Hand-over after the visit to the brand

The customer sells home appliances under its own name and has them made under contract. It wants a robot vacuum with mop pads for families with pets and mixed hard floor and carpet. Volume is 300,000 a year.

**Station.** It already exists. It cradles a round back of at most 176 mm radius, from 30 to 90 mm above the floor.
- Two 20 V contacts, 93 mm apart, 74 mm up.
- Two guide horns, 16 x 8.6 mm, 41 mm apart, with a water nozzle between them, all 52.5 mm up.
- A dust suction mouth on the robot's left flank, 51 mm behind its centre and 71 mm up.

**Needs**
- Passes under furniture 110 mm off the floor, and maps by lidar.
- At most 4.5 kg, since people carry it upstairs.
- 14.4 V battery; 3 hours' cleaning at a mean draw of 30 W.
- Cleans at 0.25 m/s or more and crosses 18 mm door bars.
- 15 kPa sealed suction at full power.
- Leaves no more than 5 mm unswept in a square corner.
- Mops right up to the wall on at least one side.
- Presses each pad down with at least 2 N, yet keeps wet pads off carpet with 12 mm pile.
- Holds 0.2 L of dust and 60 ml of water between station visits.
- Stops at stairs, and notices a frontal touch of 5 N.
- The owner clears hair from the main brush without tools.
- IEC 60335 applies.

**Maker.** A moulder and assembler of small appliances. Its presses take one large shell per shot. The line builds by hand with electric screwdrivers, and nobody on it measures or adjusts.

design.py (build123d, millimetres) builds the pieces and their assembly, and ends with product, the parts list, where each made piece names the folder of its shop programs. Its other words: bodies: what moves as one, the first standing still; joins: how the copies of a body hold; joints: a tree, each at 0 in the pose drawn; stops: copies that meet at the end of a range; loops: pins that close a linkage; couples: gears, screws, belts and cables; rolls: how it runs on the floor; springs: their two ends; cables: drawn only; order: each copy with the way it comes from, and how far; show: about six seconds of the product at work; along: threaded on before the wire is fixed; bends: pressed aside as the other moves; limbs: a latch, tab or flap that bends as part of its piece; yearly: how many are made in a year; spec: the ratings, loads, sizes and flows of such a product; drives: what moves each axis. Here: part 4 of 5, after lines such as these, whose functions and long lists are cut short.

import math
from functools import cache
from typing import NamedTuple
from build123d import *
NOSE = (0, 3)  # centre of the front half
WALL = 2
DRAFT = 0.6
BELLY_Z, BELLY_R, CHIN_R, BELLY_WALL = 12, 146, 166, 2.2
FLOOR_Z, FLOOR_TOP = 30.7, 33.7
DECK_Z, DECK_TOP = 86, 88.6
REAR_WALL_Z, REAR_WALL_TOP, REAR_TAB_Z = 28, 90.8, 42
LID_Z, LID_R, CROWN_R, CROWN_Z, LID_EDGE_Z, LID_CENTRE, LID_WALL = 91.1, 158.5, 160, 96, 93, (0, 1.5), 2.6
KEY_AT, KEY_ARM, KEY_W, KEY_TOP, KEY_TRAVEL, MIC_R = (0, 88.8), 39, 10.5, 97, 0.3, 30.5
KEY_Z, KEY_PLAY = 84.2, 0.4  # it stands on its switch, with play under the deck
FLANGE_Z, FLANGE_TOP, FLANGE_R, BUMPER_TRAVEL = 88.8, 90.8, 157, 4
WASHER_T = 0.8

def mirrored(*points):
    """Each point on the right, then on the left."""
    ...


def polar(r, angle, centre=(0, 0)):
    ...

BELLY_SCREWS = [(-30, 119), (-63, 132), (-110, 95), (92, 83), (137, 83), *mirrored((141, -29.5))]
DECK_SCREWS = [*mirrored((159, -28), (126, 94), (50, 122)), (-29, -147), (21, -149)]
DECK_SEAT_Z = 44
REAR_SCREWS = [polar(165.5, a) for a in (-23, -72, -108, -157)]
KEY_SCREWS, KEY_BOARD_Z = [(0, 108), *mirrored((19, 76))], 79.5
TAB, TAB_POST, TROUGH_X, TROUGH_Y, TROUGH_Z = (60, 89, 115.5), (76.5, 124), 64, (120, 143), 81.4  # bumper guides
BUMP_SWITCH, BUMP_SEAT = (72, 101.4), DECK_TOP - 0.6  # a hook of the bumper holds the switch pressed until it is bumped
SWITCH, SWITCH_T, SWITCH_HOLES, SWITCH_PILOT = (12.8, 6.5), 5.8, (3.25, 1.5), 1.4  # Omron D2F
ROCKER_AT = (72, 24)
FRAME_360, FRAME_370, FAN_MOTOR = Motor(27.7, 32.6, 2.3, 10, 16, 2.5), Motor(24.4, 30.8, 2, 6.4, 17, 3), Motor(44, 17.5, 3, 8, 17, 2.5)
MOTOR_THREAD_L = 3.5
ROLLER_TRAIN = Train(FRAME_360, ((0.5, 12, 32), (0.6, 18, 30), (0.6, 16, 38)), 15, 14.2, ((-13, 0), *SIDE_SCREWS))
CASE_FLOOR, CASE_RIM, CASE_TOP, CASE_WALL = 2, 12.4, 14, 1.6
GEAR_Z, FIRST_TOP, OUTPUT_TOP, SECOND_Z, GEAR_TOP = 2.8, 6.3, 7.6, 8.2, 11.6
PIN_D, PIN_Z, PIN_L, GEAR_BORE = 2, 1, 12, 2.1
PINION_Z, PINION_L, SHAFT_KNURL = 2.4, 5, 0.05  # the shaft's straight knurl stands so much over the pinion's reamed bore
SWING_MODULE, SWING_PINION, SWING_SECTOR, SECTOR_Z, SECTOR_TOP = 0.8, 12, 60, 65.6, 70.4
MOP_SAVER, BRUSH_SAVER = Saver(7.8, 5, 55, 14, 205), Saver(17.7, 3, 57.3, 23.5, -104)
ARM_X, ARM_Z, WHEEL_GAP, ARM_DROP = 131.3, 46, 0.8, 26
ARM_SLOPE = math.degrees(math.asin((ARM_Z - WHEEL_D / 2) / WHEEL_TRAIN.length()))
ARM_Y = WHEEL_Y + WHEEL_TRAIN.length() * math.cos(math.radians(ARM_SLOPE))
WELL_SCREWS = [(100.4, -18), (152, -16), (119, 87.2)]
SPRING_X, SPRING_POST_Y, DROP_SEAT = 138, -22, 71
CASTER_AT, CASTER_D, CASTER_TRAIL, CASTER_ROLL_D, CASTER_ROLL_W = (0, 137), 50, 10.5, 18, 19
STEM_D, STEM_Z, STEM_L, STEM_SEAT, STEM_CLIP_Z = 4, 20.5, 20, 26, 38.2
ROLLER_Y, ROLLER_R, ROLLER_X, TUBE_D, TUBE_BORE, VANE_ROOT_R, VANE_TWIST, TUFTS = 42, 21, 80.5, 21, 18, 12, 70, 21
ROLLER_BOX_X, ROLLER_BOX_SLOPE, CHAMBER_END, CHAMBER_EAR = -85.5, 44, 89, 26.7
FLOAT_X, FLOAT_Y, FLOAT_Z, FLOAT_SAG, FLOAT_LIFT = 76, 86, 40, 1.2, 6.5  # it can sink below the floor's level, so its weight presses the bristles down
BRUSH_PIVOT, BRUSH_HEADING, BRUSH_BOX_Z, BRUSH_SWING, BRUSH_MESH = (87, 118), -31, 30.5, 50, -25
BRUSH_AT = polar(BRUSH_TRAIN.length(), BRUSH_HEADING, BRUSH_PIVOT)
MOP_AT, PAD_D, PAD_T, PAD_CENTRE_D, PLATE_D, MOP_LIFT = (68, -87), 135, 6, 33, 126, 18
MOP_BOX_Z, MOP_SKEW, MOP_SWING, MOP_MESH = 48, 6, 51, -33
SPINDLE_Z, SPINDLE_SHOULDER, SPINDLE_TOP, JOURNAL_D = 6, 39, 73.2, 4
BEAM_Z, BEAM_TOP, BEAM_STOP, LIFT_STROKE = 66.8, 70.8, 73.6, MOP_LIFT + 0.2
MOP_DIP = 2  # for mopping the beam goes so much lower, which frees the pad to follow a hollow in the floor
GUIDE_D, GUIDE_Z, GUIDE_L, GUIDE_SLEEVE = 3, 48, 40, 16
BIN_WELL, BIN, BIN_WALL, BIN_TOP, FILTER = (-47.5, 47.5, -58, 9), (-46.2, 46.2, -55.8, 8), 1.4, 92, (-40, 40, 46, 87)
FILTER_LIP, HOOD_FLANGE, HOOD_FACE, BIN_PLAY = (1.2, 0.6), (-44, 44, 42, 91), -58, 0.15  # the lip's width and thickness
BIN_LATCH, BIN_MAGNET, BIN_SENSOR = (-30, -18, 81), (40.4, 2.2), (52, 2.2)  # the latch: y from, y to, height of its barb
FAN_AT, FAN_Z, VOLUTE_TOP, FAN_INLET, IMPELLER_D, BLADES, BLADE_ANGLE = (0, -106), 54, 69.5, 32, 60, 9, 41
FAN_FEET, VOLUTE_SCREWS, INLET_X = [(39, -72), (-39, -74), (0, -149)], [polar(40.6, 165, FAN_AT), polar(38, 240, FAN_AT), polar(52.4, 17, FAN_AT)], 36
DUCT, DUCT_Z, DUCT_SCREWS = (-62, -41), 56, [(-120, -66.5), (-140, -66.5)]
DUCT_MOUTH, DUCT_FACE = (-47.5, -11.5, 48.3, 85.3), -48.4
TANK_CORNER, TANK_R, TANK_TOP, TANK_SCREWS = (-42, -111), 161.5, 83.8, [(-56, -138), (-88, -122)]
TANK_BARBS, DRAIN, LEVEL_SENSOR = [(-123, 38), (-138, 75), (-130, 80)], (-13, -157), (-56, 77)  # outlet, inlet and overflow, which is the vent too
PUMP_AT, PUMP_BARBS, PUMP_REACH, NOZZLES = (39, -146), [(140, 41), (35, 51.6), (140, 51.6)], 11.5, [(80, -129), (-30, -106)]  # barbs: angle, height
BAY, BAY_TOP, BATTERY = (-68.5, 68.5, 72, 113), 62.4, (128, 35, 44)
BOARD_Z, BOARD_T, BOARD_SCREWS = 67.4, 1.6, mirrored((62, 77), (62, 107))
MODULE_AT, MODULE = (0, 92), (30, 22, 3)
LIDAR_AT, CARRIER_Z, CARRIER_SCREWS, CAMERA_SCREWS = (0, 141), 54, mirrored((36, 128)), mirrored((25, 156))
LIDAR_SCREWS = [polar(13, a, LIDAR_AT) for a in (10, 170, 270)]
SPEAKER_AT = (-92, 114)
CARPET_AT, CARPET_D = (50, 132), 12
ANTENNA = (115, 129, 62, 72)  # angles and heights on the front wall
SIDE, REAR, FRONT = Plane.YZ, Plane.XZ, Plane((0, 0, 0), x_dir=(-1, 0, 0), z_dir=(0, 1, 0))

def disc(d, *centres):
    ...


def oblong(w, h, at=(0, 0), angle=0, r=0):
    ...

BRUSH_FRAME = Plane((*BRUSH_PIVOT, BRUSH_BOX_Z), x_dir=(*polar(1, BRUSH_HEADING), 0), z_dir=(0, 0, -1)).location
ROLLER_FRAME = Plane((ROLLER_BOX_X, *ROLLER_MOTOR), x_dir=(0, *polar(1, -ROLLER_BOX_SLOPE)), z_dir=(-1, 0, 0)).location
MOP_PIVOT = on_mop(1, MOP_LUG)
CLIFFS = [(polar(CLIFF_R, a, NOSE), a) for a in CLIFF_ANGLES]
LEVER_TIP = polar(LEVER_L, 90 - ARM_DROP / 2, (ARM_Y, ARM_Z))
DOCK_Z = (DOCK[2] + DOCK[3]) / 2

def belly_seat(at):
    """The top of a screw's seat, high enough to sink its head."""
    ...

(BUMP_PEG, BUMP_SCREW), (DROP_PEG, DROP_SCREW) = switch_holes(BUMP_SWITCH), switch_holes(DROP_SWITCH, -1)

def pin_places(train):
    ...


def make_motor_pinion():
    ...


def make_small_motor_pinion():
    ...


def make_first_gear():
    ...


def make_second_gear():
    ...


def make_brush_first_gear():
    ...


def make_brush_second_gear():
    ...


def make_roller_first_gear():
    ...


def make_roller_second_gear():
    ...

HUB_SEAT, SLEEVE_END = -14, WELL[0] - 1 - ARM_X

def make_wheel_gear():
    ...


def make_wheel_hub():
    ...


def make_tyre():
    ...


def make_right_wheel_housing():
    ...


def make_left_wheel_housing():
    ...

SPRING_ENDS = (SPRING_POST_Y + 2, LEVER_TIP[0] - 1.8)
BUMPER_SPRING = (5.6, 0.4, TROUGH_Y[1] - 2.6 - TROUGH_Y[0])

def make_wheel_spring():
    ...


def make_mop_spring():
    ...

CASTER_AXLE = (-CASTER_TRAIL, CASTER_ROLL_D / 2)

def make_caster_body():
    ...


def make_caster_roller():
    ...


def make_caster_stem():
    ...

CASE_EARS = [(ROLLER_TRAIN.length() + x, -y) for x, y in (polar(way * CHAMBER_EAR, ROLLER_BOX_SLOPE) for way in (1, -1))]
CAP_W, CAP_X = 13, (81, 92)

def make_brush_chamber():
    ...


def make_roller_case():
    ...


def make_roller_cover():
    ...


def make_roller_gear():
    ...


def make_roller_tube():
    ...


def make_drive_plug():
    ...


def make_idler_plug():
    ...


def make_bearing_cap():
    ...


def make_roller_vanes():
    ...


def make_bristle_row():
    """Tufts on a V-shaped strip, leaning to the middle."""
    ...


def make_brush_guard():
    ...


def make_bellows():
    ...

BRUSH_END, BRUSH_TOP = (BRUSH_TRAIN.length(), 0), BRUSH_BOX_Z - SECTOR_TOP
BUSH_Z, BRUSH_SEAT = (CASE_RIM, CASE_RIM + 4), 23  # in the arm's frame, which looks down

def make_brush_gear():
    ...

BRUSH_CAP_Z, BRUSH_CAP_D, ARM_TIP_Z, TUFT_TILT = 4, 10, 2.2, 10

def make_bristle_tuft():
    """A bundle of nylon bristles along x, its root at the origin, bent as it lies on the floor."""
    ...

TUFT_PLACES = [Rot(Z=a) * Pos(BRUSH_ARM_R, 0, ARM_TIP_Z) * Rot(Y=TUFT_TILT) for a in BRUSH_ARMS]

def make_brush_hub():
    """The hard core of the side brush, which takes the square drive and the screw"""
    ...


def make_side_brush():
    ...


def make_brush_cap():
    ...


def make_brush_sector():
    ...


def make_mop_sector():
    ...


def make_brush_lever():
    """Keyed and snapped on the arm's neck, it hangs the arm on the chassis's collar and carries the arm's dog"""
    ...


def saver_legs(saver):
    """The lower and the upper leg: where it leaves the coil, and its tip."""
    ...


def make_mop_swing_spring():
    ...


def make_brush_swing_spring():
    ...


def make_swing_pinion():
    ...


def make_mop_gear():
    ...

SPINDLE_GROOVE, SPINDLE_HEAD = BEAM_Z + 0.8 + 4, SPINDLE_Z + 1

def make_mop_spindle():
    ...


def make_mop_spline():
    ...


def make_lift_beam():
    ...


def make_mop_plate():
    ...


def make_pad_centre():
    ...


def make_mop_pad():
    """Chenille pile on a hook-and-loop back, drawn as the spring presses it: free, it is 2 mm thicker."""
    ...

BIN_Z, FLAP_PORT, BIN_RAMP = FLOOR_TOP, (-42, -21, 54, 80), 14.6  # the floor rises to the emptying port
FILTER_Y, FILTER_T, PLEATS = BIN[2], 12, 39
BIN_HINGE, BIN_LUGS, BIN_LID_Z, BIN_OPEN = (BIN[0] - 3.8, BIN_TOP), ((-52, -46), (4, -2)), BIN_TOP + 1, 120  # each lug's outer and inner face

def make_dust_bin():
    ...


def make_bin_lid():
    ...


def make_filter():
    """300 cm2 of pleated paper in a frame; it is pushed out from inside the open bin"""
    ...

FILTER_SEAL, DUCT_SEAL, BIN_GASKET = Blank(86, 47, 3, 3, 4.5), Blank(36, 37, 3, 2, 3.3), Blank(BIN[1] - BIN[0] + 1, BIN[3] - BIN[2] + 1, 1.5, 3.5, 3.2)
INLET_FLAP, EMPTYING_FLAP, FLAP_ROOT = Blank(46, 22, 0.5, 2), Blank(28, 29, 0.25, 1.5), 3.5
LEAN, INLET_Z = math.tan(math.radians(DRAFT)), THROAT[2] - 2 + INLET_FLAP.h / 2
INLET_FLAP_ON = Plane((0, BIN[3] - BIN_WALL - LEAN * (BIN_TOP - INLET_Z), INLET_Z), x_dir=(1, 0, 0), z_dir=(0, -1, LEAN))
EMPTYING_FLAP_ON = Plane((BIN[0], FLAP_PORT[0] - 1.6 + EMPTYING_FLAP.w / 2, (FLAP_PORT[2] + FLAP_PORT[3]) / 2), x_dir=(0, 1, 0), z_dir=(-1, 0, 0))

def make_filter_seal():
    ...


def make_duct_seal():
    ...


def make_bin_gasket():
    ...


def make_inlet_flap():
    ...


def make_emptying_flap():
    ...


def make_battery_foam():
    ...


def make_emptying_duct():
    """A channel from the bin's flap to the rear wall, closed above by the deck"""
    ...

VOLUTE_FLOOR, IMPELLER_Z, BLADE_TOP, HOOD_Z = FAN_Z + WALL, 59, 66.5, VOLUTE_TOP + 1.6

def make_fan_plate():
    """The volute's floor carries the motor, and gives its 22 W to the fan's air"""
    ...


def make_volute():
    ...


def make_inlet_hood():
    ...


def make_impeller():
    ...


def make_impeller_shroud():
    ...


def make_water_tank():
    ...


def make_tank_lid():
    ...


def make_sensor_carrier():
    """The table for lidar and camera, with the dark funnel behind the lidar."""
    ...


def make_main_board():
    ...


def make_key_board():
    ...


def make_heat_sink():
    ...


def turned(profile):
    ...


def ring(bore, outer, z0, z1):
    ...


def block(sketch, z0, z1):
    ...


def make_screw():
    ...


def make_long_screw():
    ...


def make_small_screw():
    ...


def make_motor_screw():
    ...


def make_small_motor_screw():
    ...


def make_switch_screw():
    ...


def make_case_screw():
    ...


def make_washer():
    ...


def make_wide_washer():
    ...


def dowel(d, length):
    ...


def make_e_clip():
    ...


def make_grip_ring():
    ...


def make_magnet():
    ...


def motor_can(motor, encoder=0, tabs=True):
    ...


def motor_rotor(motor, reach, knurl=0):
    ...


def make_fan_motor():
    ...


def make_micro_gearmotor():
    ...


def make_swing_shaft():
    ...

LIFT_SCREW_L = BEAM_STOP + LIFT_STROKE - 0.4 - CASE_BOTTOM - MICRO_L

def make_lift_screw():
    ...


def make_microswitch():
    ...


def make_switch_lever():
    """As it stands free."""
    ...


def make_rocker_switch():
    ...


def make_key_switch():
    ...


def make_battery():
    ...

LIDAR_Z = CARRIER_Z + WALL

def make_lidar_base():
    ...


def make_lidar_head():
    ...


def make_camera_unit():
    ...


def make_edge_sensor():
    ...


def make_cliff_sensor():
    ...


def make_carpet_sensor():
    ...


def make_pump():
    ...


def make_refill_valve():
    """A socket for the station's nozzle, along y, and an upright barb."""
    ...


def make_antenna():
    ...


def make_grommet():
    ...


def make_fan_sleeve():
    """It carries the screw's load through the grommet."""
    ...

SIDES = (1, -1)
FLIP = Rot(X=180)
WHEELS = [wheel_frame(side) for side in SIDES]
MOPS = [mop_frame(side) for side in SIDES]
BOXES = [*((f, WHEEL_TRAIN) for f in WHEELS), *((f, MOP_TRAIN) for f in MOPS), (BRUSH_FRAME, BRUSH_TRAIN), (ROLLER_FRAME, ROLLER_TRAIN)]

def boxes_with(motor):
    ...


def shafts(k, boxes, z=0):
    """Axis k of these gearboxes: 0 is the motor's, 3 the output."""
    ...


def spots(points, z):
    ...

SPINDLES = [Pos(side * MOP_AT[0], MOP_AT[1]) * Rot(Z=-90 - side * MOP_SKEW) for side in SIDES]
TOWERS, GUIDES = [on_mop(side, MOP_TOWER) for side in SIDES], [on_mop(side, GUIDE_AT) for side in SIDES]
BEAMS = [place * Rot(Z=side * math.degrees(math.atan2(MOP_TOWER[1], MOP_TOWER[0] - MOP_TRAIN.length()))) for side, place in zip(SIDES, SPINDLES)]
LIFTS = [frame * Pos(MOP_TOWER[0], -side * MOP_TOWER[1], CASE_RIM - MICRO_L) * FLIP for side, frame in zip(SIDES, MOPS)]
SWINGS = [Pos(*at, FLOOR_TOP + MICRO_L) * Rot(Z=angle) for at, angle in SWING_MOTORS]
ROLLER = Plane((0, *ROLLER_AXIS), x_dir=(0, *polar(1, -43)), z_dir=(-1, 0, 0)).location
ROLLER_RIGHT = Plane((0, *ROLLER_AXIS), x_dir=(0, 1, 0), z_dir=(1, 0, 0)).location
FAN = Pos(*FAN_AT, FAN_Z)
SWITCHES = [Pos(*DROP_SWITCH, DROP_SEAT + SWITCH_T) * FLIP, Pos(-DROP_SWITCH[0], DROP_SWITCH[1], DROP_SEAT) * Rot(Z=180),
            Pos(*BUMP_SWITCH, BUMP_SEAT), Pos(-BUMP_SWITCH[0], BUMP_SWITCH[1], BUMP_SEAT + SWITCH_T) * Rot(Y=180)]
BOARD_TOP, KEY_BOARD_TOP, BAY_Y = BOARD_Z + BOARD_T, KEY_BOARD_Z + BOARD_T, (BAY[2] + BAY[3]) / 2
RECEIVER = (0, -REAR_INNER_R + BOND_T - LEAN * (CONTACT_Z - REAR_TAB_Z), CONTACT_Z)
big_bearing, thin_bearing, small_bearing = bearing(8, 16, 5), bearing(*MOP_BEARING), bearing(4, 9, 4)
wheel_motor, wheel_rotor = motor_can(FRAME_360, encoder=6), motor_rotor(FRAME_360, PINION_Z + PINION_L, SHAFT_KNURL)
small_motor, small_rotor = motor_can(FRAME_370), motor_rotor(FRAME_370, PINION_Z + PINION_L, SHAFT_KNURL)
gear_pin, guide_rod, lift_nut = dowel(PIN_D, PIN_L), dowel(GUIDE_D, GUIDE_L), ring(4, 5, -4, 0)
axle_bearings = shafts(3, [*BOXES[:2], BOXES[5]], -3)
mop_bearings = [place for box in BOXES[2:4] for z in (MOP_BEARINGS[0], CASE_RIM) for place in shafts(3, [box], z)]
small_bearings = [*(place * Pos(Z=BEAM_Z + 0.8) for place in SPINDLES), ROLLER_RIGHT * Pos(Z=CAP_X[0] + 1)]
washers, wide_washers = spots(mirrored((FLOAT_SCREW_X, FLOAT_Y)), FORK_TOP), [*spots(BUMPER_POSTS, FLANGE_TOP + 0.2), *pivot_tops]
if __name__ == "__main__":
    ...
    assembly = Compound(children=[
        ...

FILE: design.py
        ROLLER_FRAME * make_roller_case(),  # Roller gear case-1
        ROLLER_FRAME * make_roller_cover(),  # Roller gear cover-1
        *[place * wheel_motor for place in WHEELS],  # Wheel motor
        *[place * wheel_rotor for place in WHEELS],  # Wheel motor rotor
        *[place * small_motor for place in MOPS],  # Mop motor
        *[place * small_rotor for place in MOPS],  # Mop motor rotor
        BRUSH_FRAME * small_motor,  # Brush motor-1
        BRUSH_FRAME * small_rotor,  # Brush motor rotor-1
        ROLLER_FRAME * motor_can(FRAME_360),  # Roller motor-1
        ROLLER_FRAME * wheel_rotor,  # Roller motor rotor-1
        *[place * make_motor_pinion() for place in shafts(0, boxes_with(FRAME_360), PINION_Z)],  # Motor pinion
        *[place * make_small_motor_pinion() for place in shafts(0, boxes_with(FRAME_370), PINION_Z)],  # Small motor pinion
        *[frame * Pos(*at, PIN_Z) * gear_pin for frame, train in BOXES for at in pin_places(train)],  # Gear pin
        *[place * make_first_gear() for place in shafts(1, BOXES[:4])],  # First gear
        *[place * make_second_gear() for place in shafts(2, BOXES[:4])],  # Second gear
        *[place * make_wheel_gear() for place in shafts(3, BOXES[:2])],  # Wheel output gear
        *[place * make_mop_gear() for place in shafts(3, BOXES[2:4])],  # Mop output gear
        *[place * make_brush_first_gear() for place in shafts(1, BOXES[4:5])],  # Brush first gear
        *[place * make_brush_second_gear() for place in shafts(2, BOXES[4:5])],  # Brush second gear
        *[place * make_brush_gear() for place in shafts(3, BOXES[4:5])],  # Brush output gear
        *[place * make_roller_first_gear() for place in shafts(1, BOXES[5:])],  # Roller first gear
        *[place * make_roller_second_gear() for place in shafts(2, BOXES[5:])],  # Roller second gear
        *[place * make_roller_gear() for place in shafts(3, BOXES[5:])],  # Roller output gear
        *[place * big_bearing[0] for place in axle_bearings],  # Axle bearing inner ring
        *[place * big_bearing[1] for place in axle_bearings],  # Axle bearing outer ring
        *[place * thin_bearing[0] for place in mop_bearings],  # Mop bearing inner ring
        *[place * thin_bearing[1] for place in mop_bearings],  # Mop bearing outer ring
        *[place * small_bearing[0] for place in small_bearings],  # Small bearing inner ring
        *[place * small_bearing[1] for place in small_bearings],  # Small bearing outer ring
        BRUSH_FRAME * Pos(*BRUSH_END) * ring(6.1, 9, *BUSH_Z),  # Brush bush-1
        *[place * make_wheel_hub() for place in shafts(3, BOXES[:2])],  # Wheel hub
        *[place * make_tyre() for place in (shafts(3, BOXES[:1])[0], shafts(3, BOXES[1:2])[0] * Rot(Z=2 * ARM_SLOPE))],  # Tyre
        Pos() * make_right_wheel_housing(),  # Right wheel housing-1
        Pos() * make_left_wheel_housing(),  # Left wheel housing-1
        *[Pos(side * SPRING_X, SPRING_ENDS[0], LEVER_TIP[1]) * Rot(X=-90) * make_wheel_spring() for side in SIDES],  # Wheel spring
        Pos(*CASTER_AT) * make_caster_body(),  # Caster body-1
        Pos(*CASTER_AT, STEM_Z) * make_caster_stem(),  # Caster stem-1
        Pos(*CASTER_AT) * Pos(0, *CASTER_AXLE) * Rot(Y=90) * make_caster_roller(),  # Caster roller-1
        Pos(*CASTER_AT) * Pos(-13, *CASTER_AXLE) * Rot(Y=90) * dowel(3, 26),  # Caster axle-1
        Pos() * make_brush_chamber(),  # Brush chamber-1
        Pos() * make_brush_guard(),  # Brush guard-1
        Pos() * make_bellows(),  # Bellows-1
        ROLLER * make_roller_tube(),  # Roller tube-1
        ROLLER * make_roller_vanes(),  # Roller vanes-1
        *[ROLLER * Rot(Z=a) * make_bristle_row() for a in (0, 180)],  # Bristle row
        ROLLER_FRAME * Pos(ROLLER_TRAIN.length(), 0, ROLLER_BOX_X + ROLLER_X) * FLIP * make_drive_plug(),  # Drive plug-1
        ROLLER_RIGHT * Pos(Z=ROLLER_X) * FLIP * make_idler_plug(),  # Idler plug-1
        ROLLER_RIGHT * Pos(Z=CAP_X[0]) * make_bearing_cap(),  # Bearing cap-1
        Pos(*BRUSH_AT) * make_side_brush(),  # Side brush-1
        Pos(*BRUSH_AT) * make_brush_hub(),  # Brush hub-1
        *[Pos(*BRUSH_AT) * place * make_bristle_tuft() for place in TUFT_PLACES],  # Bristle tuft
        Pos(*BRUSH_AT, BRUSH_CAP_Z) * make_brush_cap(),  # Brush cap-1
        Pos(*MOP_PIVOT) * Rot(Z=MOP_MESH) * make_mop_sector(),  # Mop sector gear-1
        Pos(*BRUSH_PIVOT) * Rot(Z=BRUSH_MESH) * make_brush_sector(),  # Brush sector gear-1
        Pos(*BRUSH_PIVOT) * make_brush_lever(),  # Brush swing lever-1
        Pos(*MOP_PIVOT) * make_mop_swing_spring(),  # Mop swing spring-1
        Pos(*BRUSH_PIVOT) * make_brush_swing_spring(),  # Brush swing spring-1
        *[place * Rot(Z=90) * make_micro_gearmotor() for place in SWINGS],  # Swing gearmotor
        *[place * Rot(Z=180) * make_swing_shaft() for place in SWINGS],  # Swing gearmotor shaft
        *[place * Pos(Z=0.9) * Rot(Z=180) * make_swing_pinion() for place in SWINGS],  # Swing pinion
        *[place * make_micro_gearmotor() for place in LIFTS],  # Lift gearmotor
        *[place * make_lift_screw() for place in LIFTS],  # Lift screw
        *[place * make_lift_beam() for place in BEAMS],  # Lift beam
        *[place * lift_nut for place in spots(TOWERS, BEAM_STOP)],  # Lift nut
        *[place * guide_rod for place in spots(GUIDES, GUIDE_Z)],  # Guide rod
        *[place * make_mop_spindle() for place in SPINDLES],  # Mop spindle
        *[place * make_mop_spline() for place in SPINDLES],  # Mop spline
        *[place * Pos(Z=SPINDLE_SHOULDER) * make_mop_spring() for place in SPINDLES],  # Mop spring
        *[place * make_mop_plate() for place in SPINDLES],  # Mop plate
        *[place * Pos(Z=SPINDLE_Z - 3) * make_magnet() for place in SPINDLES],  # Mop magnet
        *[place * make_pad_centre() for place in SPINDLES],  # Pad centre
        *[place * make_mop_pad() for place in SPINDLES],  # Mop pad
        *[place * Pos(Z=SPINDLE_GROOVE) * make_e_clip() for place in SPINDLES],  # E-clip
        Pos(*CASTER_AT, STEM_CLIP_Z) * make_grip_ring(),  # Caster grip ring-1
        Pos() * make_dust_bin(),  # Dust bin-1
        Pos() * make_bin_lid(),  # Bin lid-1
        Pos(0, (BIN[2] + BIN[3]) / 2, BIN_LID_Z - BIN_GASKET.t) * make_bin_gasket(),  # Bin gasket-1
        *[Pos(BIN_HINGE[0], outer, BIN_HINGE[1]) * Rot(X=turn) * gear_pin for (outer, _), turn in zip(BIN_LUGS, (-90, 90))],  # Bin hinge pin
        Pos(*BIN_MAGNET, BIN_Z + 0.1) * make_magnet(),  # Bin magnet-1
        Pos() * make_inlet_flap(),  # Inlet flap-1
        Pos(Y=FILTER_Y) * make_filter(),  # Filter-1
        Pos(0, HOOD_FACE, (FILTER[2] + FILTER[3]) / 2) * Rot(X=-90) * make_filter_seal(),  # Filter seal-1
        Pos() * make_emptying_flap(),  # Emptying flap-1
        SIDE.location * Pos((DUCT_MOUTH[0] + DUCT_MOUTH[1]) / 2, (DUCT_MOUTH[2] + DUCT_MOUTH[3]) / 2, DUCT_FACE) * make_duct_seal(),  # Duct seal-1
        Pos() * make_emptying_duct(),  # Emptying duct-1
        Pos() * make_volute(),  # Fan volute-1
        Pos(Z=FAN_Z) * make_fan_plate(),  # Fan plate-1
        Pos() * make_inlet_hood(),  # Fan inlet hood-1
        Pos(*FAN_AT) * make_impeller(),  # Impeller-1
        Pos(*FAN_AT) * make_impeller_shroud(),  # Impeller shroud-1
        FAN * make_fan_motor(),  # Fan motor-1
        FAN * motor_rotor(FAN_MOTOR, BLADE_TOP - 1 - FAN_Z),  # Fan motor rotor-1
        *[place * make_grommet() for place in spots(FAN_FEET, FAN_Z)],  # Fan mount
        *[place * make_fan_sleeve() for place in spots(FAN_FEET, FAN_Z)],  # Fan sleeve

        Pos() * make_water_tank(),  # Water tank-1
        Pos() * make_tank_lid(),  # Tank lid-1
        Pos(*PUMP_AT, FLOOR_TOP) * make_pump(),  # Water pump-1
        Pos(0, -162.6, DOCK_Z) * make_refill_valve(),  # Refill valve-1
        Pos(0, BAY_Y, BELLY_Z + BELLY_WALL) * make_battery(),  # Battery-1
        Pos(0, BAY_Y, BELLY_Z + BELLY_WALL + BATTERY[2]) * make_battery_foam(),  # Battery foam-1
        Pos(Z=BOARD_Z) * make_main_board(),  # Main board-1
        Pos(*MODULE_AT, BOARD_TOP) * block(oblong(*MODULE[:2]), 0, MODULE[2]),  # Navigation module-1
        Pos(*MODULE_AT, BOARD_TOP + MODULE[2]) * make_heat_sink(),  # Heat sink-1
        Pos(Z=KEY_BOARD_Z) * make_key_board(),  # Key board-1
        Pos(*KEY_AT, KEY_BOARD_TOP) * make_key_switch(),  # Key switch-1
        Pos(*KEY_AT, KEY_BOARD_TOP) * block(disc(3), 1 + KEY_TRAVEL, KEY_Z - KEY_BOARD_TOP),  # Key switch plunger-1
        Pos(*ROCKER_AT, DECK_TOP) * make_rocker_switch(),  # Power switch-1
        *[place * make_microswitch() for place in SWITCHES],  # Microswitch
        *[place * make_switch_lever() for place in SWITCHES],  # Microswitch lever
        Pos() * make_sensor_carrier(),  # Sensor carrier-1
        Pos(*LIDAR_AT, LIDAR_Z) * make_lidar_base(),  # Lidar base-1
        Pos(*LIDAR_AT, LIDAR_Z) * make_lidar_head(),  # Lidar head-1
        Pos() * make_camera_unit(),  # Camera unit-1
        Pos() * make_edge_sensor(),  # Edge sensor-1
        *[Pos(*at) * Rot(Z=angle) * make_cliff_sensor() for at, angle in CLIFFS],  # Cliff sensor
        Pos(*CARPET_AT) * make_carpet_sensor(),  # Carpet sensor-1
        Pos(*RECEIVER) * block(oblong(8, 5, (0, 2.5)), -4, 4),  # Dock receiver-1
        Pos(*BIN_SENSOR, FLOOR_TOP) * block(oblong(4, 8), 0, 6),  # Bin sensor-1
        Pos(LEVEL_SENSOR[0], TANK_CORNER[1] - LEAN * (TANK_TOP - LEVEL_SENSOR[1]), LEVEL_SENSOR[1]) * Rot(X=-DRAFT) * block(oblong(16, 3, (0, 1.5)), -5, 5),  # Water level sensor-1
        Pos(*NOSE) * make_antenna(),  # Antenna-1
        Pos(*SPEAKER_AT, FLOOR_TOP) * turned([(0, 2), (12.5, 0), (14, 0), (14, 3.5), (7, 4), (7, 7), (0, 7)]),  # Speaker-1
        *[Pos(*at, belly_seat(at) - BELLY_WALL) * FLIP * make_screw() for at in BELLY_SCREWS],  # Belly screw
        *[place * make_screw() for place in spots(DECK_SCREWS, DECK_SEAT_Z + WALL)],  # Deck screw
        *[place * make_screw() for place in spots(REAR_SCREWS, REAR_TAB_Z + 1)],  # Wall screw
        *[place * make_screw() for place in spots(mirrored(*WELL_SCREWS), ARM_Z + WALL)],  # Housing screw
        *[place * make_screw() for place in spots(CARRIER_SCREWS, CARRIER_Z + WALL)],  # Carrier screw
        *[place * make_screw() for place in spots(DUCT_SCREWS, DUCT_Z + WALL)],  # Duct screw
        *[place * FLIP * make_screw() for place in spots(TANK_SCREWS, FLOOR_Z)],  # Tank screw
        *[place * FLIP * make_screw() for place in shafts(3, BOXES[:2], HUB_SEAT - WALL)],  # Wheel screw
        *[ROLLER_FRAME * place * make_screw() for place in spots(CASE_EARS, CASE_FLOOR)],  # Gearbox screw
        *[place * make_washer() for place in washers],  # Washer
        *[place * make_wide_washer() for place in wide_washers],  # Wide washer
        *[place * Pos(Z=WASHER_T) * make_screw() for place in (*washers, *wide_washers)],  # Pivot screw
        *[place * make_long_screw() for place in spots(FAN_FEET, FAN_Z + 4.5)],  # Fan screw
        *[place * FLIP * make_small_screw() for place in spots(VOLUTE_SCREWS, FAN_Z)],  # Volute screw
        *[place * make_small_screw() for place in spots(BOARD_SCREWS, BOARD_TOP)],  # Board screw
        *[place * FLIP * make_small_screw() for place in spots(KEY_SCREWS, KEY_BOARD_Z)],  # Key board screw
        *[place * make_small_screw() for place in spots(CAMERA_SCREWS, CARRIER_Z + WALL)],  # Camera screw
        *[place * FLIP * make_small_screw() for place in spots(LIDAR_SCREWS, CARRIER_Z)],  # Lidar screw
        Pos(*BRUSH_AT, BRUSH_BOX_Z - BRUSH_SEAT) * FLIP * make_small_screw(),  # Brush screw-1
        *[frame * place * make_motor_screw() for frame, motor in (*((f, FRAME_360) for f, _ in boxes_with(FRAME_360)), (FAN, FAN_MOTOR)) for place in spots(motor.holes(), CASE_FLOOR)],  # Motor screw
        *[frame * place * make_small_motor_screw() for frame, _ in boxes_with(FRAME_370) for place in spots(FRAME_370.holes(), CASE_FLOOR)],  # Small motor screw
        *[Pos(side * x, y, z + SWITCH_T) * make_switch_screw() for (x, y), z in ((DROP_SCREW, DROP_SEAT), (BUMP_SCREW, BUMP_SEAT)) for side in SIDES],  # Switch screw
        *[frame * place * make_case_screw() for frame, train in BOXES for place in spots(train.screws, CASE_TOP)],  # Case screw
    ])


# ---- The product ----
def copies(name, *numbers):
    return [f"{name}-{n}" for n in numbers]


def every(name, count):
    return copies(name, *range(1, count + 1))


def one(*names, n=1):
    return [f"{name}-{n}" for name in names]


def made(material, finish, *names, **more):
    return {name: {"folder": name.lower().replace(" ", "_"), "material": material, "finish": finish, **more} for name in names}


def bought(what, *names, **more):
    return {name: {"bought": what, **more} for name in names}


def motor_unit(what, name, motor, case_grams, rotor_grams):
    holes = [{"male": False, "d": motor.thread, "pitch": {2.5: 0.45, 3: 0.5}[motor.thread], "from": [*at, 0], "to": [*at, -MOTOR_THREAD_L]} for at in motor.holes()]
    return {name: {"bought": what, "finish": "zinc steel", "grams": case_grams, "threads": holes}, f"{name} rotor": {"bought": what, "finish": "copper", "grams": rotor_grams}}


def put(what, way=None, travel=None, **more):
    return {"put": [what] if isinstance(what, str) else what, **({"from": list(way), "travel": travel} if way else {}), **more}


def group(name, *steps):
    return {"group": name, "steps": list(steps)}


def hinge(name, on, at, axis, **more):
    return {"name": name, "type": "hinge", "on": on, "moves": name, "at": list(at), "axis": list(axis), **more}


def slide(name, on, at, axis, span, **more):
    return {"name": name, "type": "slide", "on": on, "moves": name, "at": list(at), "axis": list(axis), "range": span, **more}


UP, DOWN, AHEAD, BACK, RIGHT, LEFT = (0, 0, 1), (0, 0, -1), (0, 1, 0), (0, -1, 0), (1, 0, 0), (-1, 0, 0)
HANDS = ("right", "left")


class Gearbox(NamedTuple):
    n: int
    joint: str
    carrier: str
    case: str
    cover: str
    motor: str
    gears: list
    bearings: list  # outer and inner ring of each

    def frame(self):
        return BOXES[self.n - 1][0]

    def train(self):
        return BOXES[self.n - 1][1]

    def axis(self):
        return tuple(round(v, 6) for v in self.frame().z_axis.direction)

    def rotor(self):
        return self.motor.replace("-", " rotor-")

    def pins(self):
        return copies("Gear pin", 2 * self.n - 1, 2 * self.n)

    def like(self):
        """What goes with this size of motor."""
        motor = self.train().motor
        return "Motor" if motor == FRAME_360 else "Small motor", sum(train.motor == motor for _, train in BOXES[:self.n])

    def pinion(self):
        return "{} pinion-{}".format(*self.like())

    def motor_screws(self):
        size, k = self.like()
        return copies(f"{size} screw", 2 * k - 1, 2 * k)

    def case_screws(self):
        before = sum(len(train.screws) for _, train in BOXES[:self.n - 1])
        return copies("Case screw", *range(before + 1, before + len(self.train().screws) + 1))

    def stages(self):
        """The turning bodies, from the motor to the output."""
        return [f"{self.joint} rotor", f"{self.joint} first gear", f"{self.joint} second gear", self.joint]

    def fixed(self):
        return [self.case, self.cover, self.motor, *self.pins(), *self.motor_screws(), *self.case_screws(), *(outer for outer, _ in self.bearings)]

    def bodies(self):
        return dict(zip(self.stages(), ([self.rotor(), self.pinion()], self.gears[:1], self.gears[1:2], [self.gears[2], *(inner for _, inner in self.bearings)])))

    def joints(self):
        return [hinge(name, self.carrier, (self.frame() * Pos(x, 0, GEAR_Z + 2)).position, self.axis()) for name, x in zip(self.stages(), self.train().axes())]

    def couples(self):
        names, wheels = self.stages(), [self.pinion(), *self.gears]
        return [{"follows": names[k], "drive": names[k + 1], "ratio": -b / a, "between": wheels[k:k + 2]} for k, (_, a, b) in reversed(list(enumerate(self.train().stages)))]

    def joins(self):
        seats = [join for (outer, inner), home in zip(self.bearings, (self.case, self.cover)) for join in ([outer, home, "press"], [inner, self.gears[2], "press"])]
        # The pinion is pressed on with the shaft's rear end backed up, which spares the motor's bearings
        return [[self.pinion(), self.rotor(), "press"], *([pin, self.case, "press"] for pin in self.pins()), *seats]

    def steps(self, into_cover=(), under_cover=()):
        way, back = self.axis(), tuple(-v for v in self.axis())
        lid = [group(f"{self.joint} cover", put(self.cover), put(list(into_cover), back, 10)), put(f"@{self.joint} cover", way, 20)] if into_cover else [put(self.cover, way, 20)]
        return [put(self.case), put([self.motor, self.rotor()], back, 60), put(self.motor_screws(), way, 20), put(self.pinion(), way, 20), put(self.pins(), way, 20),
                *(put(list(rings), way, 25) for rings in self.bearings[:1]), put(self.gears[0], way, 20), put(self.gears[2], way, 35), put(self.gears[1], way, 20), *under_cover, *lid,
                put(self.case_screws(), way, 15)]

    def drive(self, rated, peak, rpm):
        return {"joint": self.joint, "by": [self.motor, self.rotor()], "rated": rated, "peak": peak, "speed": 6 * rpm}


def rings(name, n):
    return one(f"{name} outer ring", f"{name} inner ring", n=n)


WHEEL_BOXES = [Gearbox(n, f"{hand} wheel", f"{hand} arm", f"Wheel arm-{n}", f"{hand.title()} arm cover-1", f"Wheel motor-{n}", one("First gear", "Second gear", "Wheel output gear", n=n),
                       [rings("Axle bearing", n)]) for n, hand in enumerate(HANDS, 1)]
MOP_BOXES = [Gearbox(n + 2, f"{hand} mop", carrier, f"{hand.title()} mop case-1", f"{hand.title()} mop cover-1", f"Mop motor-{n}", [*one("First gear", "Second gear", n=n + 2), f"Mop output gear-{n}"],
                     [rings("Mop bearing", 2 * n - 1), rings("Mop bearing", 2 * n)]) for n, hand, carrier in zip((1, 2), HANDS, ("mop fold", "frame"))]
BRUSH_BOX = Gearbox(5, "side brush", "brush fold", "Brush arm-1", "Brush arm cover-1", "Brush motor-1", one("Brush first gear", "Brush second gear", "Brush output gear"), [])
ROLLER_BOX = Gearbox(6, "roller", "roller float", "Roller gear case-1", "Roller gear cover-1", "Roller motor-1", one("Roller first gear", "Roller second gear", "Roller output gear"), [rings("Axle bearing", 3)])
GEARBOXES = [*WHEEL_BOXES, *MOP_BOXES, BRUSH_BOX, ROLLER_BOX]

BLACK, CHARCOAL, BLUE, IVORY = "#1b1c1e plastic", "#2c2e32 plastic", "#1f3fd0 plastic", "#e9e6dc plastic"
LIFT_UNIT, LIFT_PITCH = "N20 micro gear motor 12 V 15:1 with Hall encoder and M4 lead screw", 0.7
SWING_UNIT = "N20 micro gear motor 12 V 298:1 with Hall encoder"
LIDAR_UNIT = "time-of-flight lidar scanner 5 V 1.2 W with brushless motor and encoder"

pieces = {
    **made("PC-ABS V0", BLACK, "Chassis", "Deck", "Bottom cover", "Fan volute", "Fan inlet hood"),
    **made("PC-ABS", BLACK, "Right wheel housing", "Left wheel housing", "Wheel hub", "Brush chamber", "Brush guard"),
    **made("ABS", BLACK, "Dock block", "Bearing cap", "Sensor carrier", "Emptying duct"),
    **made("PC-ABS", CHARCOAL, "Rear wall", "Bumper", "Long bumper strip", "Short bumper strip"),
    **made("PC-ABS", "#303338 paint", "Lid"),
    **made("ABS", "copper", "Y key"),
    **made("PC", "#08080a plastic", "Front window", "Rear window band"),
    **made("PC", "clear", "Dust bin", "Bin lid"),
    **made("ABS", "#d8dde0 plastic", "Water tank", "Tank lid"),
    **made("ABS", "#ececec plastic", "Pad centre"),
    **made("ABS", BLUE, "Mop plate", "Brush cap", "Roller tube", "Drive plug", "Idler plug"),
    **made("PA6-GF30", BLACK, "Wheel arm", "Right arm cover", "Left arm cover", "Right mop case", "Left mop case", "Right mop cover", "Left mop cover", "Roller gear case", "Roller gear cover",
           "Impeller", "Impeller shroud", "Brush swing lever"),
    **made("PA6-GF30", "#6d6f74 plastic", "Brush arm", "Brush arm cover"),
    **made("PA6", BLACK, "Caster body", "Brush hub", "Mop spline"),
    **made("acetal (POM)", BLACK, "Caster roller"),
    **made("acetal (POM)", IVORY, "First gear", "Wheel output gear", "Mop output gear", "Brush first gear", "Brush output gear", "Roller first gear", "Roller output gear", "Mop sector gear",
           "Brush sector gear", "Lift beam"),
    **made("PA6", "#d9cfae plastic", "Second gear", "Brush second gear", "Roller second gear", "Swing pinion"),
    **made("TPE", "#55575b rubber", "Tyre"),
    **made("TPU", "#232427 rubber", "Side brush"),
    **made("rubber EPDM", "#1f3fd0 rubber", "Roller vanes"),
    **made("rubber EPDM", "black rubber", "Bellows", "Inlet flap"),
    **made("PET", BLACK, "Emptying flap", flexible=True),
    **made("foam", "#3a3a3a rubber", "Filter seal", "Duct seal", "Bin gasket", "Battery foam"),
    **made("brass C360", "brass", "Motor pinion", "Small motor pinion"),
    **made("brass C260", "nickel", "Charging plate"),
    **made("stainless steel 430", "stainless steel", "Mop spindle"),
    **made("stainless steel 304", "stainless steel", "Caster stem"),
    **made("spring steel", "steel", "Wheel spring", "Mop swing spring", "Brush swing spring"),
    **made("stainless steel 304", "stainless steel", "Bumper spring", "Mop spring"),
    **made("aluminium 6063-T6", "aluminium", "Heat sink"),
    **made("aluminium 5052-H32", "aluminium", "Fan plate"),
    **made("FR4", "green", "Main board", "Key board"),
    **motor_unit("brushed DC motor RS-360 14.4 V 6 W with Hall encoder, suppression capacitors and a knurled shaft", "Wheel motor", FRAME_360, 48, 24),
    **motor_unit("brushed DC motor RK-370 14.4 V 5 W with suppression capacitors and a knurled shaft", "Mop motor", FRAME_370, 36, 16),
    **motor_unit("brushed DC motor RF-370 14.4 V 2 W with suppression capacitors and a knurled shaft", "Brush motor", FRAME_370, 35, 15),
    **motor_unit("brushed DC motor RS-365 14.4 V 12 W with suppression capacitors and a knurled shaft", "Roller motor", FRAME_360, 42, 24),
    **motor_unit("brushless fan motor 14.4 V 100 W with driver, Hall encoder, two ball bearings and a knurled shaft", "Fan motor", FAN_MOTOR, 88, 45),
    **bought(SWING_UNIT, "Swing gearmotor", finish="brass", grams=12), **bought(SWING_UNIT, "Swing gearmotor shaft", finish="steel", grams=0.6),
    **bought(LIFT_UNIT, "Lift gearmotor", finish="brass", grams=12),
    **bought(LIFT_UNIT, "Lift screw", finish="steel", grams=2.5, threads=[{"male": True, "d": 4, "pitch": LIFT_PITCH, "from": [0, 0, LIFT_SCREW_L], "to": [0, 0, 0.9]}]),
    **bought("INSERT M4x4", "Lift nut"),
    **bought("BEARING 688", "Axle bearing inner ring", "Axle bearing outer ring"),
    **bought("BEARING 684", "Small bearing inner ring", "Small bearing outer ring"),
    **bought("sealed ball bearing 6701 12x18x4", "Mop bearing inner ring", "Mop bearing outer ring", finish="steel", grams=1.5),
    **bought("sintered bronze bush 6x9x4", "Brush bush", finish="bronze", grams=1),
    **bought(f"ISO2338 {PIN_D}x{PIN_L}", "Gear pin"), **bought(f"ISO2338 {GUIDE_D}x{GUIDE_L}", "Guide rod"),
    **bought("stainless axle pin 3 x 26 with one end knurled", "Caster axle", finish="stainless steel", material="stainless steel 304", grams=1.4),
    **bought(f"light coiled spring pin ISO 8751 {PIN_D} x {PIN_L}, stainless", "Bin hinge pin", finish="stainless steel", material="stainless steel 304", grams=0.3),
    **bought("open round wire snap ring 4.7 x 0.45", "Caster grip ring", finish="stainless steel", material="stainless spring steel 301", grams=0.02, flexible=True),
    **bought("DIN6799 3.2", "E-clip"), **bought("MAGNET 6x3", "Lid magnet", "Mop magnet", "Bin magnet"),
    **bought("large washer ISO 7093 M3", "Washer", finish="zinc steel", grams=0.35), **bought("wide washer 3.2 x 15 x 0.8", "Wide washer", finish="zinc steel", grams=1),
    **bought("TAPPING 2.9x9.5", "Belly screw", "Deck screw", "Wall screw", "Housing screw", "Carrier screw", "Duct screw", "Tank screw", "Wheel screw", "Gearbox screw", "Pivot screw", finish="blackened steel"),
    **bought("TAPPING 2.9x13", "Fan screw"),
    **bought("TAPPING 2.2x6.5", "Board screw", "Key board screw", "Camera screw", "Lidar screw", "Brush screw", "Volute screw"),
    **bought("ISO7045 M2.5x5", "Motor screw"), **bought("ISO7045 M3x5", "Small motor screw"),  # both go in with thread locker
    **bought("thread-forming pan head screw 1.8 x 10", "Switch screw", finish="zinc steel", grams=0.2, threads=[{"male": True, "d": 1.8, "pitch": -0.64, "from": [0, 0, 0], "to": [0, 0, -10]}]),
    **bought("countersunk tapping screw ISO 7050 ST2.2x6.5", "Case screw", finish="blackened steel", grams=0.2, threads=[{"male": True, "d": 2.2, "pitch": -0.8, "from": [0, 0, -1], "to": [0, 0, -6.5]}]),
    **bought("flanged spacer sleeve 3.1 x 4 x 6", "Fan sleeve", finish="zinc steel", grams=0.4),
    **bought("rubber grommet 4 x 6.4 x 2", "Fan mount", finish="black rubber", material="rubber EPDM", grams=0.4),
    **bought("chenille microfibre mop pad 135 with adhesive hook-and-loop back", "Mop pad", finish="#dcdcde fabric", material="fabric", grams=22),
    **bought("tufted nylon bristle strip, V", "Bristle row", finish="#8f9196 plastic", material="PA6", grams=3),
    **bought("nylon bristle bundle 27", "Bristle tuft", finish="#232427 plastic", material="PA6", grams=0.1),
    **bought(f"pleated E11 filter cartridge {FILTER[1] - FILTER[0]} x {FILTER[3] - FILTER[2]} x {FILTER_T} with mesh pre-screen", "Filter", finish="#f2f2ee plastic", grams=14),
    **bought("micro diaphragm water pump 12 V 1 W, two outlets", "Water pump", finish="#d8dde0 plastic", grams=24),
    **bought("elbow check valve with a barb for 3 mm tube", "Refill valve", finish="#77797d plastic", grams=0.5),
    **bought("lithium-ion pouch cell battery pack 14.4 V 6.4 Ah 92 Wh with protection board, two thermistors and socket", "Battery", finish="#2b62c4 plastic", grams=389),
    **bought("navigation processor module with Wi-Fi 5 V 2 W", "Navigation module", finish="nickel", grams=5),
    **bought("tactile switch 6 x 6 x 3.1", "Key switch", finish=BLACK, grams=0.2), **bought("tactile switch 6 x 6 x 3.1", "Key switch plunger", finish=BLACK, grams=0.02),
    **bought("SWITCH rocker", "Power switch", finish="#c0281e plastic"),
    **bought("lever microswitch D2F-01FL 30 V 0.1 A", "Microswitch", finish=BLACK, grams=0.6),
    **bought("lever microswitch D2F-01FL 30 V 0.1 A", "Microswitch lever", finish="stainless steel", material="stainless spring steel 301", grams=0.1, flexible=True),
    **bought(LIDAR_UNIT, "Lidar base", finish=BLACK, grams=35), **bought(LIDAR_UNIT, "Lidar head", finish="#0c0c0e plastic", grams=30),
    **bought("camera and structured light module 960p 5 V 1 W", "Camera unit", finish=BLACK, grams=18),
    **bought("line laser edge sensor 3.3 V", "Edge sensor", finish="#8d9096 plastic", grams=9),
    **bought("infrared cliff sensor 3.3 V in a clear case", "Cliff sensor", finish="#3c3e44 plastic", grams=3),
    **bought("ultrasonic carpet sensor 3.3 V", "Carpet sensor", finish="#0c0c0e plastic", grams=4),
    **bought("infrared dock receiver 3.3 V", "Dock receiver", finish=BLACK, grams=0.6),
    **bought("Hall sensor switch 3.3 V", "Bin sensor", finish=BLACK, grams=0.4),
    **bought("capacitive water level sensor 3.3 V", "Water level sensor", finish=BLACK, grams=1),
    **bought("self-adhesive Wi-Fi antenna 40 x 10 with U.FL lead", "Antenna", finish=BLACK, grams=0.6),
    **bought("speaker 28 mm 8 ohm 1 W", "Speaker", finish="zinc steel", grams=7),
}

ROLLER_PARTS = [*one("Roller tube", "Roller vanes", "Drive plug", "Idler plug"), *every("Bristle row", 2)]
bodies = {"frame": ["Chassis-1"], **{name: parts for box in GEARBOXES for name, parts in box.bodies().items()}}
for box in GEARBOXES:
    bodies.setdefault(box.carrier, []).extend(box.fixed())
bodies["mop fold"] += one("Lift gearmotor", "Guide rod")
bodies["brush fold"] += one("Brush swing lever", "Brush bush")
bodies["side brush"] += [*one("Side brush", "Brush hub", "Brush cap", "Brush screw"), *every("Bristle tuft", 2)]
bodies["roller float"] += [*one("Brush chamber", "Brush guard", "Bearing cap"), *every("Gearbox screw", 2), "Small bearing outer ring-3"]
bodies["roller"] += [*ROLLER_PARTS, "Small bearing inner ring-3"]
bodies |= {
    "mop swing": one("Mop sector gear"),
    "brush swing": one("Brush sector gear"),
    "caster swivel": one("Caster body", "Caster stem", "Caster axle", "Caster grip ring"),
    "caster wheel": one("Caster roller"),
    "mop swing pinion": one("Swing gearmotor shaft", "Swing pinion"),
    "brush swing pinion": one("Swing gearmotor shaft", "Swing pinion", n=2),
    "fan": one("Fan motor rotor", "Impeller", "Impeller shroud"),
    "lidar": one("Lidar head"),
    "bumper": one("Bumper", "Long bumper strip", "Short bumper strip", "Front window"),
    "key": one("Y key", "Key switch plunger"),
    "lid": ["Lid-1", *every("Lid magnet", 4)],
    "bin": [*one("Dust bin", "Filter", "Inlet flap", "Emptying flap", "Bin magnet"), *every("Bin hinge pin", 2)],
    "bin lid": one("Bin lid", "Bin gasket"),
}

LATCH_OPEN, LID_OFF = 6, 170
INLET_HINGE = INLET_FLAP_ON.from_local_coords((0, INLET_FLAP.h / 2 - FLAP_ROOT, INLET_FLAP.t))
REED_HINGE = EMPTYING_FLAP_ON.from_local_coords((EMPTYING_FLAP.w / 2 - FLAP_ROOT, 0, EMPTYING_FLAP.t))
limbs = [
    {"name": "bin latch", "of": "Bin lid-1", "box": [[BIN[1], BIN_LATCH[0] - 0.2, BIN_LATCH[2] - 4], [BIN[1] + 4, BIN_LATCH[1] + 0.2, BIN_TOP]], "at": [BIN[1] + 2, BIN_LATCH[0], BIN_TOP],
     "axis": list(BACK), "range": [0, LATCH_OPEN]},
    {"name": "inlet flap", "of": "Inlet flap-1", "box": [[-INLET_FLAP.w, 0, BIN_Z], [INLET_FLAP.w, BIN[3], INLET_HINGE.Z]], "at": list(INLET_HINGE), "axis": list(LEFT), "range": [0, 70]},
    {"name": "emptying flap", "of": "Emptying flap-1", "box": [[DUCT_FACE, BIN[2], BIN_Z], [BIN[0], REED_HINGE.Y, BIN_TOP]], "at": list(REED_HINGE), "axis": list(DOWN), "range": [0, 32]},
]
joints = [
    *(hinge(f"{hand} arm", "frame", (side * ARM_X, ARM_Y, ARM_Z), RIGHT, range=[0, ARM_DROP], lifted=True) for hand, side in zip(HANDS, SIDES)),
    hinge("roller float", "frame", (0, FLOAT_Y, FLOAT_Z), LEFT, range=[-FLOAT_SAG, FLOAT_LIFT], holds_by="load"),  # the roller rides on the floor
    hinge("brush swing", "frame", (*BRUSH_PIVOT, SECTOR_Z + 2), UP, range=[0, BRUSH_SWING]),
    hinge("brush fold", "brush swing", (*BRUSH_PIVOT, FLOOR_TOP + 10), UP, range=[-BRUSH_SWING, 0], after={"brush swing": BRUSH_SWING}),  # a knock folds the arm in against its spring
    hinge("mop swing", "frame", (*MOP_PIVOT, SECTOR_Z + 2), UP, range=[0, MOP_SWING]),
    hinge("mop fold", "mop swing", (*MOP_PIVOT, MOP_BOX_Z), UP, range=[-MOP_SWING, 0], after={"mop swing": MOP_SWING}),
    *(joint for box in GEARBOXES for joint in box.joints()),
    hinge("mop swing pinion", "frame", SWINGS[0].position, UP),
    hinge("brush swing pinion", "frame", SWINGS[1].position, UP),
    hinge("caster swivel", "frame", (*CASTER_AT, FLOOR_Z), UP),
    hinge("caster wheel", "caster swivel", (0, CASTER_AT[1] + CASTER_AXLE[0], CASTER_AXLE[1]), RIGHT),
    hinge("fan", "frame", FAN.position, DOWN),
    hinge("lidar", "frame", (*LIDAR_AT, LIDAR_Z + 11), UP),
    slide("bumper", "frame", (0, TAB_POST[1], FLANGE_Z), BACK, [0, BUMPER_TRAVEL]),  # it also sways in its slots, and goes back as far as it does
    slide("key", "frame", (*KEY_AT, DECK_TOP), DOWN, [-KEY_PLAY, KEY_TRAVEL], holds_by=one("Key switch", "Key switch plunger")),  # the plunger stays down when the key rises in its play
    slide("lid", "frame", (0, 0, LID_Z), UP, [0, LID_OFF], loose=True),  # it is located by two pegs and held by four pairs of magnets
    slide("bin", "frame", (0, (BIN[2] + BIN[3]) / 2, BIN_TOP), UP, [0, 60], comes_out=True, after={"lid": LID_OFF}, holds_by=one("Filter seal", "Dust bin")),
    hinge("bin lid", "bin", (BIN_HINGE[0], (BIN[2] + BIN[3]) / 2, BIN_HINGE[1]), BACK, range=[0, BIN_OPEN], after={"lid": LID_OFF, "bin": 60, "bin latch": LATCH_OPEN}, holds_by=one("Bin lid", "Dust bin")),
]
couples = [*(c for box in GEARBOXES for c in box.couples()),
           {"follows": "mop swing pinion", "drive": "mop swing", "ratio": -SWING_SECTOR / SWING_PINION, "between": ["Swing pinion-1", "Mop sector gear-1"]},
           {"follows": "brush swing pinion", "drive": "brush swing", "ratio": -SWING_SECTOR / SWING_PINION, "between": ["Swing pinion-2", "Brush sector gear-1"]}]
drives = [*(box.drive(0.35, 1, 82) for box in WHEEL_BOXES), *(box.drive(0.18, 0.6, 180) for box in MOP_BOXES), BRUSH_BOX.drive(0.04, 0.15, 250), ROLLER_BOX.drive(0.06, 0.2, 1200),
          {"joint": "mop swing", "by": one("Swing gearmotor", "Swing gearmotor shaft"), "rated": 0.25, "peak": 0.7, "speed": 60},
          {"joint": "brush swing", "by": one("Swing gearmotor", "Swing gearmotor shaft", n=2), "rated": 0.1, "peak": 0.7, "speed": 60},
          {"joint": "fan", "by": one("Fan motor", "Fan motor rotor"), "rated": 0.015, "peak": 0.03, "speed": 6 * 50000},
          {"joint": "lidar", "by": one("Lidar base", "Lidar head"), "rated": 0.001, "peak": 0.003, "speed": 6 * 360}]
joins = [
    *(join for box in GEARBOXES for join in box.joins()),
    *([a, b, how] for how, pairs in {
        "weld": [one("Long bumper strip", "Bumper"), one("Short bumper strip", "Bumper"), one("Tank lid", "Water tank"), one("Fan inlet hood", "Fan volute"), one("Impeller shroud", "Impeller")],
        "glue": [one("Front window", "Bumper"), one("Rear window band", "Rear wall"), one("Dock block", "Rear wall"), one("Dock receiver", "Rear window band"), one("Filter seal", "Fan inlet hood"),
                 one("Refill valve", "Dock block"), one("Speaker", "Chassis"),
                 one("Bellows", "Chassis"),  # its other end is bonded to the chamber's throat
                 one("Emptying flap", "Dust bin"), one("Inlet flap", "Dust bin"),  # each along its root only
                 one("Bin gasket", "Bin lid"), one("Bin magnet", "Dust bin"), one("Duct seal", "Emptying duct"), one("Bin sensor", "Chassis"), one("Antenna", "Chassis"), one("Water level sensor", "Water tank"),
                 one("Battery foam", "Battery"), one("Heat sink", "Navigation module"), one("Roller vanes", "Roller tube"), one("Drive plug", "Roller tube"),
                 one("Idler plug", "Roller tube"), *([c, "Roller vanes-1"] for c in every("Bristle row", 2)), *([c, "Rear window band-1"] for c in every("Charging plate", 2)),
                 *([c, "Lid-1"] for c in every("Lid magnet", 4)), *([c, "Deck-1"] for c in copies("Lid magnet", 5, 6, 7, 8))],
        "press": [one("Caster axle", "Caster body"), one("Brush bush", "Brush arm cover"), one("Brush cap", "Side brush"),
                  *([c, "Dust bin-1"] for c in every("Bin hinge pin", 2)), one("Impeller", "Fan motor rotor"), one("Filter", "Dust bin"),
                  ["Small bearing outer ring-3", "Bearing cap-1"], ["Small bearing inner ring-3", "Idler plug-1"],
                  *([c, "Chassis-1"] for c in (*every("Swing gearmotor", 2), *every("Cliff sensor", 4), *one("Carpet sensor", "Edge sensor", "Water pump")))],
        "snap": [one("Brush guard", "Brush chamber"), one("Brush swing lever", "Brush arm"), one("Power switch", "Deck")],
        "solder": [one("Navigation module", "Main board"), one("Key switch", "Key board")],
        "overmould": [one("Caster body", "Caster stem"), one("Side brush", "Brush hub"), *(["Side brush-1", c] for c in every("Bristle tuft", 2))],
    }.items() for a, b in pairs),
]
loops, modules = [], []
stops = [{"joint": "roller float", "at": at, "between": one("Brush chamber", "Chassis")} for at in (-FLOAT_SAG, FLOAT_LIFT)]
stops += [{"joint": "bumper", "at": at, "between": one("Bumper", "Deck")} for at in (0, BUMPER_TRAVEL)]
stops += [{"joint": "bin", "at": 0, "between": one("Dust bin", "Chassis")}, {"joint": "bin lid", "at": BIN_OPEN, "between": one("Bin lid", "Dust bin")}]
stops += [{"joint": "mop fold", "at": 0, "between": one("Right mop case", "Mop sector gear")}, {"joint": "mop fold", "at": -MOP_SWING, "between": one("Right mop cover", "Chassis")},
          {"joint": "brush fold", "at": 0, "between": one("Brush swing lever", "Brush sector gear")}, {"joint": "brush fold", "at": -BRUSH_SWING, "between": one("Brush arm", "Chassis")}]
stops += [{"joint": "key", "at": -KEY_PLAY, "between": one("Y key", "Deck")}, {"joint": "key", "at": KEY_TRAVEL, "between": one("Key switch plunger", "Key switch")}]
springs = [{"copy": f"{name.title()} swing spring-1", **{end: [f"{name} {body}", list(Vector(tip) + Vector(pivot))] for end, body, (_, tip) in zip(("from", "to"), ("fold", "swing"), saver_legs(saver))}}
           for name, saver, pivot in (("mop", MOP_SAVER, MOP_PIVOT), ("brush", BRUSH_SAVER, BRUSH_PIVOT))]

for n, hand, side, wheel, mop in zip((1, 2), HANDS, SIDES, WHEEL_BOXES, MOP_BOXES):
    housing, spindle_at, lift = f"{hand.title()} wheel housing-1", (side * MOP_AT[0], MOP_AT[1], BEAM_Z + 2.8), f"{hand} mop lift"
    bodies[wheel.joint] += one("Wheel hub", "Tyre", "Wheel screw", n=n)
    bodies[lift] = one("Lift beam", "Lift nut", "Small bearing outer ring", n=n)
    bodies[f"{lift} screw"] = one("Lift screw", n=n)
    bodies[f"{hand} spindle"] = one("Mop spindle", "Mop spline", "Small bearing inner ring", "E-clip", "Mop spring", "Mop plate", "Mop magnet", "Pad centre", "Mop pad", n=n)
    joints += [slide(lift, mop.carrier, (*GUIDES[n - 1], BEAM_Z), UP, [-MOP_DIP, LIFT_STROKE]), hinge(f"{lift} screw", mop.carrier, LIFTS[n - 1].position, UP),
               slide(f"{hand} spindle", mop.joint, (*spindle_at[:2], MOP_BOX_Z - 7), UP, [-MOP_DIP, LIFT_STROKE])]
    loops.append({"between": [lift, f"{hand} spindle"], "at": list(spindle_at), "axis": list(UP)})
    couples.append({"follows": f"{lift} screw", "drive": lift, "ratio": -360 / LIFT_PITCH, "between": one("Lift screw", "Lift nut", n=n)})
    drives.append({"joint": lift, "by": one("Lift gearmotor", "Lift screw", n=n), "rated": 8, "peak": 20, "speed": 10})
    joins += [[*one("Tyre", "Wheel hub", n=n), "overmould"], [*one("Swing pinion", "Swing gearmotor shaft", n=n), "press"],
              [f"Lift gearmotor-{n}", mop.case, "press"], [f"Guide rod-{n}", mop.case, "press"], [*one("Lift nut", "Lift beam", n=n), "press"],
              [*one("Small bearing outer ring", "Lift beam", n=n), "snap"], [*one("Mop magnet", "Mop plate", n=n), "glue"], [*one("Pad centre", "Mop plate", n=n), "weld"],
              [*one("Mop pad", "Mop plate", n=n), "glue"],  # two rings of hook tape are glued, clear of the windows; the cloth peels off them for washing
              [*one("Mop magnet", "Mop spindle", n=n), "magnet"], [*one("Mop spline", "Mop spindle", n=n), "overmould"]]
    stops += [*({"joint": wheel.carrier, "at": at, "between": [wheel.cover, housing]} for at in (0, ARM_DROP)),
              {"joint": lift, "at": -MOP_DIP, "between": [f"Lift beam-{n}", mop.case]}, {"joint": lift, "at": LIFT_STROKE, "between": [f"Lift beam-{n}", "Deck-1"]}]
    springs += [{"copy": f"Wheel spring-{n}", "from": ["frame", [side * SPRING_X, SPRING_ENDS[0], LEVER_TIP[1]]], "to": [wheel.carrier, [side * SPRING_X, SPRING_ENDS[1], LEVER_TIP[1]]]},
                {"copy": f"Bumper spring-{n}", "from": ["frame", [side * TROUGH_X, TROUGH_Y[0], TROUGH_Z + BUMPER_SPRING[0] / 2]],
                 "to": ["bumper", [side * TROUGH_X, TROUGH_Y[0] + BUMPER_SPRING[2], TROUGH_Z + BUMPER_SPRING[0] / 2]]}]
    inward = (-side, 0, 0)
    modules += [
        group(f"{hand} wheel module", *wheel.steps(), group(f"{hand} wheel", put(f"Wheel hub-{n}"), put(f"Tyre-{n}", inward, 30)), put(f"@{hand} wheel", inward, 50), put(f"Wheel screw-{n}", inward, 25)),
        put(f"@{hand} wheel module", UP, 90), put(housing, (0, *polar(1, 90 - ARM_DROP / 2)), 60), put(copies("Housing screw", n, n + 2, n + 4), UP, 50),
        put(one("Microswitch", "Microswitch lever", n=n), UP, 20), put(f"Switch screw-{n}", UP, 20), put(f"Wheel spring-{n}", UP, 20),
        group(f"{hand} mop drive", *mop.steps(mop.bearings[1], [put(one("Lift gearmotor", "Lift screw", n=n), DOWN, 65)]),
              group(f"{hand} spindle", put(f"Mop spindle-{n}"), put(f"Mop spline-{n}", UP, 70)), put(f"@{hand} spindle", UP, 60), put(f"Mop spring-{n}", UP, 40), put(f"Guide rod-{n}", UP, 40),
              group(f"{hand} beam", put(f"Lift beam-{n}"), put(f"Lift nut-{n}", UP, 10), put(rings("Small bearing", n), UP, 10)), put(f"@{hand} beam", UP, 40),
              put(f"E-clip-{n}", (*polar(-1, -90 - side * MOP_SKEW), 0), 10)),
        put(f"@{hand} mop drive", UP, 90)]

order = [
    put("Chassis-1"),
    group("rear wall", put("Rear wall-1"), put("Rear window band-1", AHEAD, 20), put("Dock block-1", AHEAD, 20), put("Refill valve-1", AHEAD, 15), put(every("Charging plate", 2), BACK, 20),
          put("Dock receiver-1", AHEAD, 15)),
    put("@rear wall", UP, 80), put(every("Wall screw", 4), UP, 60),
    group("brush chamber", put("Brush chamber-1"), group("roller gearbox", *ROLLER_BOX.steps()), put("@roller gearbox", LEFT, 50), put(every("Gearbox screw", 2), LEFT, 30)),
    put("@brush chamber", UP, 90), put(copies("Washer", 1, 2), UP, 50), put(copies("Pivot screw", 1, 2), UP, 50), put("Bellows-1", UP, 60),
    *modules,
    *(step for n in (1, 2) for step in (put(one("Swing gearmotor", "Swing gearmotor shaft", n=n), UP, 60), put(f"Swing pinion-{n}", UP, 30))),
    put("Mop swing spring-1", UP, 30), put("Mop sector gear-1", UP, 30), put(copies("Wide washer", 5, 6), UP, 40), put(copies("Pivot screw", 7, 8), UP, 40),
    group("side brush arm", *BRUSH_BOX.steps(["Brush bush-1"])), put("@side brush arm", DOWN, 60), put("Brush swing lever-1", UP, 30), put("Brush swing spring-1", UP, 30), put("Brush sector gear-1", UP, 30),
    group("caster", put("Caster stem-1"), put("Caster body-1", DOWN, 15), put("Caster roller-1", DOWN, 25), put("Caster axle-1", RIGHT, 45), put("Caster grip ring-1", UP, 8)), put("@caster", DOWN, 40),
    put([*every("Cliff sensor", 4), "Carpet sensor-1"], DOWN, 30), put(one("Edge sensor", "Speaker", "Water pump", "Bin sensor"), UP, 60), put("Antenna-1", (*polar(-1, (ANTENNA[0] + ANTENNA[1]) / 2), 0), 10),
    group("tank", put("Water tank-1"), put("Tank lid-1", UP, 10), put("Water level sensor-1", AHEAD, 10)), put("@tank", UP, 70), put(every("Tank screw", 2), DOWN, 30),
    group("fan", put("Fan plate-1"), put(one("Fan motor", "Fan motor rotor"), DOWN, 30), put(copies("Motor screw", 7, 8), UP, 25),
          group("impeller", put("Impeller-1"), put("Impeller shroud-1", UP, 10)), put("@impeller", UP, 25),
          group("volute", put("Fan volute-1"), put("Fan inlet hood-1", UP, 40), put("Filter seal-1", AHEAD, 10)), put("@volute", UP, 30), put(every("Volute screw", 3), DOWN, 20),
          *(put(f"Fan mount-{k}", (x - FAN_AT[0], y - FAN_AT[1], 0), 15) for k, (x, y) in enumerate(FAN_FEET, 1)), put(every("Fan sleeve", 3), UP, 20)),
    put("@fan", UP, 70), put(every("Fan screw", 3), UP, 50),
    group("duct", put("Emptying duct-1"), put("Duct seal-1", RIGHT, 10)), put("@duct", UP, 50), put(every("Duct screw", 2), UP, 50),
    group("front sensors", put("Sensor carrier-1"), put(one("Lidar base", "Lidar head"), UP, 40), put(every("Lidar screw", 3), DOWN, 20), put("Camera unit-1", DOWN, 20), put(every("Camera screw", 2), UP, 40)),
    put("@front sensors", UP, 60), put(every("Carrier screw", 2), UP, 50),
